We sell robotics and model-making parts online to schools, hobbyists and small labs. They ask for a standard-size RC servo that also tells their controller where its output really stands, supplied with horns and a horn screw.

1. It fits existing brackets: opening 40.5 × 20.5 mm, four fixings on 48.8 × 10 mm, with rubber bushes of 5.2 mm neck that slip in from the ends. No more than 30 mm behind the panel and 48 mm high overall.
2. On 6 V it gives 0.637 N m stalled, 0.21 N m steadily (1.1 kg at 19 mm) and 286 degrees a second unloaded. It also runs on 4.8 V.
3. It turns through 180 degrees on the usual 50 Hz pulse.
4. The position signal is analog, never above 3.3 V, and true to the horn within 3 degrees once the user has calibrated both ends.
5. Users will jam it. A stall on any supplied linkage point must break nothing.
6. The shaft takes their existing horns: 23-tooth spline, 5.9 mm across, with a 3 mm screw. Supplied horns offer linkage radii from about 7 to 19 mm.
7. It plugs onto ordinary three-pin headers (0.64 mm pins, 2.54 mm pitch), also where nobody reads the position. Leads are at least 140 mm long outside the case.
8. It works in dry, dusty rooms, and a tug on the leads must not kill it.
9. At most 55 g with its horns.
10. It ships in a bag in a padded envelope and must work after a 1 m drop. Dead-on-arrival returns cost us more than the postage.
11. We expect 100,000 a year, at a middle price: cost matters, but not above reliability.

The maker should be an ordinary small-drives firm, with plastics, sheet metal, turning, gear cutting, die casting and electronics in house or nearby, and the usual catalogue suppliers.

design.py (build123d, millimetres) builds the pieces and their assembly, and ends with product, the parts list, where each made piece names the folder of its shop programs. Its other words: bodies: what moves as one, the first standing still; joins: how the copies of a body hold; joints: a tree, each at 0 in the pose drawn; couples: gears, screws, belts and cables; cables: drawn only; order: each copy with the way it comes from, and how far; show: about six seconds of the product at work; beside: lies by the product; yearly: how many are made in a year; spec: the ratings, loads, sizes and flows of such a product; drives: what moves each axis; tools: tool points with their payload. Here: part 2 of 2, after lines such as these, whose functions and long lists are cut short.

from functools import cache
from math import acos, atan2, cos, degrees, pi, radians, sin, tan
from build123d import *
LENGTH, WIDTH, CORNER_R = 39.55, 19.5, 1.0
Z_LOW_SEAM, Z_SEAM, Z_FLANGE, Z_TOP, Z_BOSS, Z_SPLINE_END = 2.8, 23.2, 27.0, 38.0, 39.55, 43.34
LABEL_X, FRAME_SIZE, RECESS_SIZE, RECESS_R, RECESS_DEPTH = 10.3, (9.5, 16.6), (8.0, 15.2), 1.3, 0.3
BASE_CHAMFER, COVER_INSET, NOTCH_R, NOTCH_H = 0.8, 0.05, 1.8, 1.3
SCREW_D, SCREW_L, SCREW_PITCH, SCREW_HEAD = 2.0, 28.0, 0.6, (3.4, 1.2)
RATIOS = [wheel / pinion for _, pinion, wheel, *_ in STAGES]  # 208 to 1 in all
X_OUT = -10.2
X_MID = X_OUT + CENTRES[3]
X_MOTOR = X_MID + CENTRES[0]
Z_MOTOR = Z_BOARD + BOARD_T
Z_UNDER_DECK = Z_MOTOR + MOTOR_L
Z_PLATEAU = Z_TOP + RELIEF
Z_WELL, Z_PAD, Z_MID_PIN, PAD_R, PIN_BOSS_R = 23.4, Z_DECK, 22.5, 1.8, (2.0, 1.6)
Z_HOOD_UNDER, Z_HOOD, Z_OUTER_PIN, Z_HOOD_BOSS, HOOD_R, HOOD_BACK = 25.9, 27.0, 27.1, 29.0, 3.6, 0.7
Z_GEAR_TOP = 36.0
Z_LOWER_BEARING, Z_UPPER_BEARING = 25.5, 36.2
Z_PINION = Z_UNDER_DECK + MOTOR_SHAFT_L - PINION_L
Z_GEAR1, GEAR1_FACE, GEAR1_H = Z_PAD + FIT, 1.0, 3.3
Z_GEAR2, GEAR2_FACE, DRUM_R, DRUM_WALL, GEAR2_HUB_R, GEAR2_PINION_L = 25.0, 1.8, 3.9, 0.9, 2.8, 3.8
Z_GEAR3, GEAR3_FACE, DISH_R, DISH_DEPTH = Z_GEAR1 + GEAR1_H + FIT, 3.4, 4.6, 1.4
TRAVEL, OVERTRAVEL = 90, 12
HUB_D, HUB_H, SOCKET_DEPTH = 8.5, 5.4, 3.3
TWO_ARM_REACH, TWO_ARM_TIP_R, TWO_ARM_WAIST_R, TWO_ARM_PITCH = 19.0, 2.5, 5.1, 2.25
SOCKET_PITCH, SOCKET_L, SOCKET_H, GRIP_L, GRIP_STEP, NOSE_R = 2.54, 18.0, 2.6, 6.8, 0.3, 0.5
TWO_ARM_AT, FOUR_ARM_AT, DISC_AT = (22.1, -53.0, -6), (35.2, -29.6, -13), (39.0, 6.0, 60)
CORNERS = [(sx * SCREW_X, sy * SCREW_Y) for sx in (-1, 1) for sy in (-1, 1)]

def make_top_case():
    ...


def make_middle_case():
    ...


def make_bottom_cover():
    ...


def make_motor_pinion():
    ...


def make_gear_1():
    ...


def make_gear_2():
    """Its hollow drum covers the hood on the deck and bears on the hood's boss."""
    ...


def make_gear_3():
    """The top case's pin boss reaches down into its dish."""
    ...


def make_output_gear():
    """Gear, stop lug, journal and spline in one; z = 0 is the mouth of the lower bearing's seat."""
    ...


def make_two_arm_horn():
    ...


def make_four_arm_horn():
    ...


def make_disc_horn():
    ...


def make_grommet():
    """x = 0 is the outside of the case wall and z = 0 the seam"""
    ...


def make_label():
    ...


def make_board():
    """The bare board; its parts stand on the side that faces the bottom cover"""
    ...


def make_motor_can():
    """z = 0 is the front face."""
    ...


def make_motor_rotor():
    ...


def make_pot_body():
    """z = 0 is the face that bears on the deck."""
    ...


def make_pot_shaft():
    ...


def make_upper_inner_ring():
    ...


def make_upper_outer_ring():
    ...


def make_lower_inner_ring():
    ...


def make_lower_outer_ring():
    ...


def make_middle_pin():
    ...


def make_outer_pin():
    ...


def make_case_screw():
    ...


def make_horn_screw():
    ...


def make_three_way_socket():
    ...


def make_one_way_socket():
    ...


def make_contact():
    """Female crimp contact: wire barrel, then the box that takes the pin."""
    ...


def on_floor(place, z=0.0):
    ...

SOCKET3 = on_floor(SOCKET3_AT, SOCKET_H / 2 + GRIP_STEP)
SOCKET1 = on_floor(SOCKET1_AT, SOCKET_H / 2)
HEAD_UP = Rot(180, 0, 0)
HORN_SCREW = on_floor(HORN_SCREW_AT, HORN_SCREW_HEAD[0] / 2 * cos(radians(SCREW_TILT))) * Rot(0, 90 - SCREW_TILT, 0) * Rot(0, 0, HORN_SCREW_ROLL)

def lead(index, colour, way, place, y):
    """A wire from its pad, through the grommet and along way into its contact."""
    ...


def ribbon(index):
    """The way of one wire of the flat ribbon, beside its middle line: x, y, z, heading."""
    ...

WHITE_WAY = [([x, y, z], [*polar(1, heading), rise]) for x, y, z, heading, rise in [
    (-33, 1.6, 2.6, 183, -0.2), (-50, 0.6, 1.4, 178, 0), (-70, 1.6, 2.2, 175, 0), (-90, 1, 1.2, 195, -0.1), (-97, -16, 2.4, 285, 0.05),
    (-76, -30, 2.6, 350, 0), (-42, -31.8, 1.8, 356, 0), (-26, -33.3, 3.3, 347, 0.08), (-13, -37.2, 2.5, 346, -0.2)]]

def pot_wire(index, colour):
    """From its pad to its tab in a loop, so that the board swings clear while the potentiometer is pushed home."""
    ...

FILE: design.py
if __name__ == "__main__":
    case_screw, contact = make_case_screw(), make_contact()
    assembly = Compound(children=[
        Location() * make_middle_case(),  # Middle case-1
        Location() * make_top_case(),  # Top case-1
        Location() * make_bottom_cover(),  # Bottom cover-1
        *[Pos(x, y, NOTCH_H) * HEAD_UP * case_screw for x, y in CORNERS],  # Case screw
        Pos(LABEL_X, 0, Z_PLATEAU - RECESS_DEPTH) * make_label(),  # Label-1
        Pos(-LENGTH / 2, 0, Z_LOW_SEAM) * make_grommet(),  # Grommet-1
        Pos(0, 0, Z_MOTOR) * HEAD_UP * make_board(),  # Board-1
        Pos(X_MOTOR, 0, Z_UNDER_DECK) * make_motor_can(),  # Motor-1
        Pos(X_MOTOR, 0, Z_UNDER_DECK) * make_motor_rotor(),  # Motor rotor-1
        Pos(X_MOTOR, 0, Z_PINION) * make_motor_pinion(),  # Motor pinion-1
        Pos(X_MID, 0, Z_MID_PIN) * make_middle_pin(),  # Middle pin-1
        Pos(X_MOTOR, 0, Z_OUTER_PIN) * make_outer_pin(),  # Outer pin-1
        Pos(X_MID, 0, Z_GEAR1) * make_gear_1(),  # First gear-1
        Pos(X_MOTOR, 0, Z_GEAR2) * make_gear_2(),  # Second gear-1
        Pos(X_MID, 0, Z_GEAR3) * make_gear_3(),  # Third gear-1
        Pos(X_OUT, 0, Z_LOWER_BEARING) * make_output_gear(),  # Output gear-1
        Pos(X_OUT, 0, Z_LOWER_BEARING) * make_lower_inner_ring(),  # Lower bearing inner ring-1
        Pos(X_OUT, 0, Z_LOWER_BEARING) * make_lower_outer_ring(),  # Lower bearing outer ring-1
        Pos(X_OUT, 0, Z_UPPER_BEARING) * make_upper_inner_ring(),  # Upper bearing inner ring-1
        Pos(X_OUT, 0, Z_UPPER_BEARING) * make_upper_outer_ring(),  # Upper bearing outer ring-1
        Pos(X_OUT, 0, Z_UNDER_DECK) * make_pot_body(),  # Potentiometer-1
        Pos(X_OUT, 0, Z_UNDER_DECK) * make_pot_shaft(),  # Potentiometer shaft-1
        SOCKET3 * make_three_way_socket(),  # Three-way socket-1
        *[SOCKET3 * Pos(0, k * SOCKET_PITCH, 0) * contact for k in (-1, 0, 1)],  # Lead contact
        SOCKET1 * make_one_way_socket(),  # One-way socket-1
        SOCKET1 * contact,  # Feedback contact-1
        on_floor(TWO_ARM_AT) * make_two_arm_horn(),  # Two-arm horn-1
        on_floor(FOUR_ARM_AT) * make_four_arm_horn(),  # Four-arm horn-1
        on_floor(DISC_AT) * make_disc_horn(),  # Disc horn-1
        HORN_SCREW * make_horn_screw(),  # Horn screw-1
    ])

BLACK = "#2b2b2b plastic"
MOTOR = "brushed DC motor 17 x 18, 6 V, 11400 rpm, 5.05 mN m and 1.2 A stalled, knurled shaft, locating hole, plastic end cap"
POT = "servo potentiometer 11 mm, 5k 10%, linear within 0.5%, 220 deg, D shaft 3, locating peg"
UPPER, LOWER = "ball bearing MR106 6 x 10 x 2.5", "ball bearing MR95ZZ 5 x 9 x 3"
PLUG3, PLUG1 = "servo plug, female 3-way, 2.54 mm pitch, crimped, 3 A", "jumper plug, female 1-way, 2.54 mm pitch, crimped, 3 A"
UP, DOWN = [0, 0, 1], [0, 0, -1]
CASE_SCREWS = [f"Case screw-{k}" for k in range(1, 5)]
LOOSE_PARTS = ["Two-arm horn-1", "Four-arm horn-1", "Disc horn-1", "Horn screw-1"]


def forming_thread(length):
    return [{"male": True, "d": SCREW_D, "pitch": -SCREW_PITCH, "from": [0, 0, 0], "to": [0, 0, -length]}]


def hinge(name, x, z):
    return {"name": name, "type": "hinge", "on": "case", "moves": name, "at": [x, 0, z], "axis": UP}


product = {
    "name": "Standard RC servo with analog feedback",
    "yearly": 100000,
    "pieces": {
        "Top case": {"folder": "top_case", "material": "PBT-GF30", "finish": BLACK},
        "Middle case": {"folder": "middle_case", "material": "PBT-GF30", "finish": BLACK},
        "Bottom cover": {"folder": "bottom_cover", "material": "PBT-GF30", "finish": BLACK},
        "Motor pinion": {"folder": "motor_pinion", "material": "brass C360", "finish": "brass"},
        "First gear": {"folder": "gear_1", "material": "acetal (POM)", "finish": "white plastic"},
        "Second gear": {"folder": "gear_2", "material": "PA6-GF30", "finish": "white plastic"},
        "Third gear": {"folder": "gear_3", "material": "PBT-GF30", "finish": "black plastic"},
        "Output gear": {"folder": "output_gear", "material": "PA6-GF30", "finish": "black plastic"},
        "Grommet": {"folder": "grommet", "material": "TPE", "finish": "black rubber"},
        "Label": {"folder": "label", "material": "PET", "finish": "#353535 plastic"},
        "Board": {"folder": "board", "material": "FR4", "finish": "green plastic"},
        "Two-arm horn": {"folder": "two_arm_horn", "material": "acetal (POM)", "finish": BLACK},
        "Four-arm horn": {"folder": "four_arm_horn", "material": "acetal (POM)", "finish": BLACK},
        "Disc horn": {"folder": "disc_horn", "material": "acetal (POM)", "finish": BLACK},
        # A bought unit's piece is named by its main material
        "Motor": {"bought": MOTOR, "material": "steel", "finish": "zinc steel", "grams": 12},
        "Motor rotor": {"bought": MOTOR, "material": "steel", "finish": "steel", "grams": 5},
        "Potentiometer": {"bought": POT, "material": "PBT-GF30", "finish": "black plastic", "grams": 1.3},
        "Potentiometer shaft": {"bought": POT, "material": "acetal (POM)", "finish": "black plastic", "grams": 0.2},
        "Upper bearing inner ring": {"bought": UPPER, "material": "bearing steel 100Cr6", "finish": "steel", "grams": 0.2},
        "Upper bearing outer ring": {"bought": UPPER, "material": "bearing steel 100Cr6", "finish": "steel", "grams": 0.35},
        "Lower bearing inner ring": {"bought": LOWER, "material": "bearing steel 100Cr6", "finish": "steel", "grams": 0.2},
        "Lower bearing outer ring": {"bought": LOWER, "material": "bearing steel 100Cr6", "finish": "steel", "grams": 0.4},
        "Middle pin": {"bought": "hardened and ground dowel pin 1.5 h6 x 14", "material": "bearing steel 100Cr6", "finish": "steel", "grams": 0.19},
        "Outer pin": {"bought": "hardened and ground dowel pin 1.5 h6 x 10", "material": "bearing steel 100Cr6", "finish": "steel", "grams": 0.14},
        "Case screw": {"bought": "thread-forming pan head screw 2 x 28, cross recess", "material": "steel", "finish": "blackened steel", "grams": 0.65, "threads": forming_thread(SCREW_L)},
        "Horn screw": {"bought": "thread-forming pan head screw 3 x 8, cross recess", "material": "steel", "finish": "chrome", "grams": 0.7},
        "Three-way socket": {"bought": PLUG3, "material": "PBT-GF30", "finish": "black plastic", "grams": 0.35},
        "Lead contact": {"bought": PLUG3, "material": "phosphor bronze", "finish": "gold", "grams": 0.08},
        "One-way socket": {"bought": PLUG1, "material": "PBT-GF30", "finish": "black plastic", "grams": 0.1},
        "Feedback contact": {"bought": PLUG1, "material": "phosphor bronze", "finish": "gold", "grams": 0.08},
    },
    "bodies": {
        "case": ["Middle case-1"],
        "output": ["Output gear-1", "Upper bearing inner ring-1", "Lower bearing outer ring-1", "Potentiometer shaft-1"],
        "third gear": ["Third gear-1"],
        "second gear": ["Second gear-1"],
        "first gear": ["First gear-1"],
        "rotor": ["Motor rotor-1", "Motor pinion-1"],
    },
    "joins": [
        # Each bearing is pressed by its outer ring; its inner ring slides on, so no press goes through the balls
        ["Lower bearing outer ring-1", "Output gear-1", "press"],
        ["Upper bearing outer ring-1", "Top case-1", "press"],
        ["Middle pin-1", "Middle case-1", "press"],
        ["Outer pin-1", "Middle case-1", "press"],
        ["Middle pin-1", "Top case-1", "press"],
        ["Outer pin-1", "Top case-1", "press"],
        ["Potentiometer-1", "Middle case-1", "snap"],
        ["Potentiometer shaft-1", "Output gear-1", "press"],
        ["Motor pinion-1", "Motor rotor-1", "press"],  # on a knurl, which is drawn plain
        ["Motor-1", "Middle case-1", "glue"],  # a dab in the cradle keeps it in until the cover is on
        ["Board-1", "Motor-1", "solder"],  # at the two tabs; it lies on the plastic end cap
        ["Label-1", "Top case-1", "glue"],  # self-adhesive film
    ],
    "joints": [
        # The range is the controller's; the lug on the output gear meets the ribs of the top case OVERTRAVEL beyond each end.
        {**hinge("output", X_OUT, Z_UPPER_BEARING), "range": [-TRAVEL, TRAVEL]},
        hinge("third gear", X_MID, Z_GEAR3),
        hinge("second gear", X_MOTOR, Z_GEAR_TOP),
        hinge("first gear", X_MID, Z_GEAR1),
        hinge("rotor", X_MOTOR, Z_UNDER_DECK),
    ],
    "couples": [
        {"follows": "third gear", "drive": "output", "ratio": -RATIOS[3], "between": ["Third gear-1", "Output gear-1"]},
        {"follows": "second gear", "drive": "third gear", "ratio": -RATIOS[2], "between": ["Second gear-1", "Third gear-1"]},
        {"follows": "first gear", "drive": "second gear", "ratio": -RATIOS[1], "between": ["First gear-1", "Second gear-1"]},
        {"follows": "rotor", "drive": "first gear", "ratio": -RATIOS[0], "between": ["Motor pinion-1", "First gear-1"]},
    ],
    # Peak and speed hold at 6 V at the plug, with the drop in leads and bridge and the drag of the greased train.
    "drives": [{"joint": "output", "by": ["Motor-1", "Motor rotor-1"], "rated": 0.21, "peak": 0.637, "speed": 286, "brake": False}],
    # The tool point is the two-arm horn's last hole when that horn is on the spline; it is given on the output gear
    "tools": [{"on": "Output gear-1", "at": [X_OUT + TWO_ARM_REACH, 0, Z_SPLINE_END + HUB_H - SOCKET_DEPTH], "payload_kg": 1.1}],
    # Supply: 4.8 to 6 V from the host, 1.2 A stalled, by the red and brown wires to J1.2 and J1.3.
    # 2.5 V rail: U1's regulator, 0.4 mA, feeds the potentiometer by the red and blue inner wires.
    # Motor: MOSFET bridge Q1 to Q4 (4 A), driven by U1; its tabs are soldered in the board at M1.
    # Command: orange wire, J1.1, to U1 pin 4. Position: yellow inner wire from the wiper to U1 pin 8 and the white wire, J2.
    # The white wire carries no power: the host reads it against the brown wire.
    # U1 has memory for the two ends of travel and goes no further. In a lasting stall it cuts the motor back to its steady load.
    # It has no brake, clutch, fan, fuse or stop button: the host stops it by taking away pulses or power.
    # The three coloured wires are one ribbon, and each wire's stripped ends are soldered or crimped beyond its last point
    "cables": [
        lead(0, "#f7931e", ribbon(0), SOCKET3, SOCKET_PITCH),
        lead(1, "#e0303c", ribbon(1), SOCKET3, 0),
        lead(2, "#7a4034", ribbon(2), SOCKET3, -SOCKET_PITCH),
        lead(3, "white", WHITE_WAY, SOCKET1, 0),
        pot_wire(0, "red"),
        pot_wire(1, "yellow"),
        pot_wire(2, "blue"),
    ],
    "beside": LOOSE_PARTS,
    "order": [
        {"put": ["Middle case-1"]},
        {"put": ["First gear-1"], "path": [[0, 0, 0.4], [0, -6, 0], [0, 0, 10]]},
        {"put": ["Middle pin-1"], "from": UP, "travel": 10},
        {"put": ["Outer pin-1"], "from": UP, "travel": 12},
        # Motor and potentiometer go in while the deck is open; the first gear is free to turn and take the pinion
        {"group": "motor", "steps": [{"put": ["Motor-1", "Motor rotor-1"]}, {"put": ["Motor pinion-1"], "from": UP, "travel": 5}]},
        {"put": ["@motor"], "from": DOWN, "travel": 26},
        # Potentiometer, grommet and board are wired together beforehand; the steps leave the wires out
        {"put": ["Potentiometer-1", "Potentiometer shaft-1"], "from": DOWN, "travel": 33},
        {"put": ["Grommet-1"], "from": DOWN, "travel": 7},
        {"put": ["Board-1"], "from": DOWN, "travel": 5},
        {"put": ["Second gear-1"], "from": UP, "travel": 13},
        {"group": "output", "steps": [
            {"put": ["Output gear-1"]},
            {"put": ["Lower bearing inner ring-1", "Lower bearing outer ring-1"], "from": DOWN, "travel": 5},
        ]},
        {"put": ["@output"], "from": UP, "travel": 13},  # the potentiometer's flat is first turned toward the train, in view
        {"put": ["Third gear-1"], "from": UP, "travel": 18},
        {"group": "top", "steps": [
            {"put": ["Top case-1"]},
            {"put": ["Upper bearing inner ring-1", "Upper bearing outer ring-1"], "from": DOWN, "travel": 17},
        ]},
        {"put": ["@top"], "from": UP, "travel": 22},  # teeth and pins are greased first
        {"put": ["Bottom cover-1"], "from": DOWN, "travel": 5},
        {"put": CASE_SCREWS, "from": DOWN, "travel": 32},
        {"put": ["Label-1"], "from": UP, "travel": 42},
        # The contacts are crimped on the leads and then latched in their housings; each plug stands as one unit
        {"put": ["Three-way socket-1", "Lead contact-1", "Lead contact-2", "Lead contact-3"], "from": UP, "travel": 10},
        {"put": ["One-way socket-1", "Feedback contact-1"], "from": UP, "travel": 10},
        {"put": LOOSE_PARTS, "from": UP, "travel": 10},
    ],
    "show": [
        {"move": {"output": TRAVEL}, "seconds": 1.2},
        {"move": {"output": -TRAVEL}, "seconds": 2.0},
        {"move": {"output": -30}, "seconds": 0.8},
        {"move": {"output": 30}, "seconds": 0.8},
        {"move": {"output": 0}, "seconds": 1.2},
    ],
    "spec": {
        "grams": 46,
        "size": [None, None, Z_SPLINE_END],
        "volts": 6,
        "watts": 7,  # stalled
        "loads": [{"joint": "output", "newton_metres": 0.637}],
    },
}
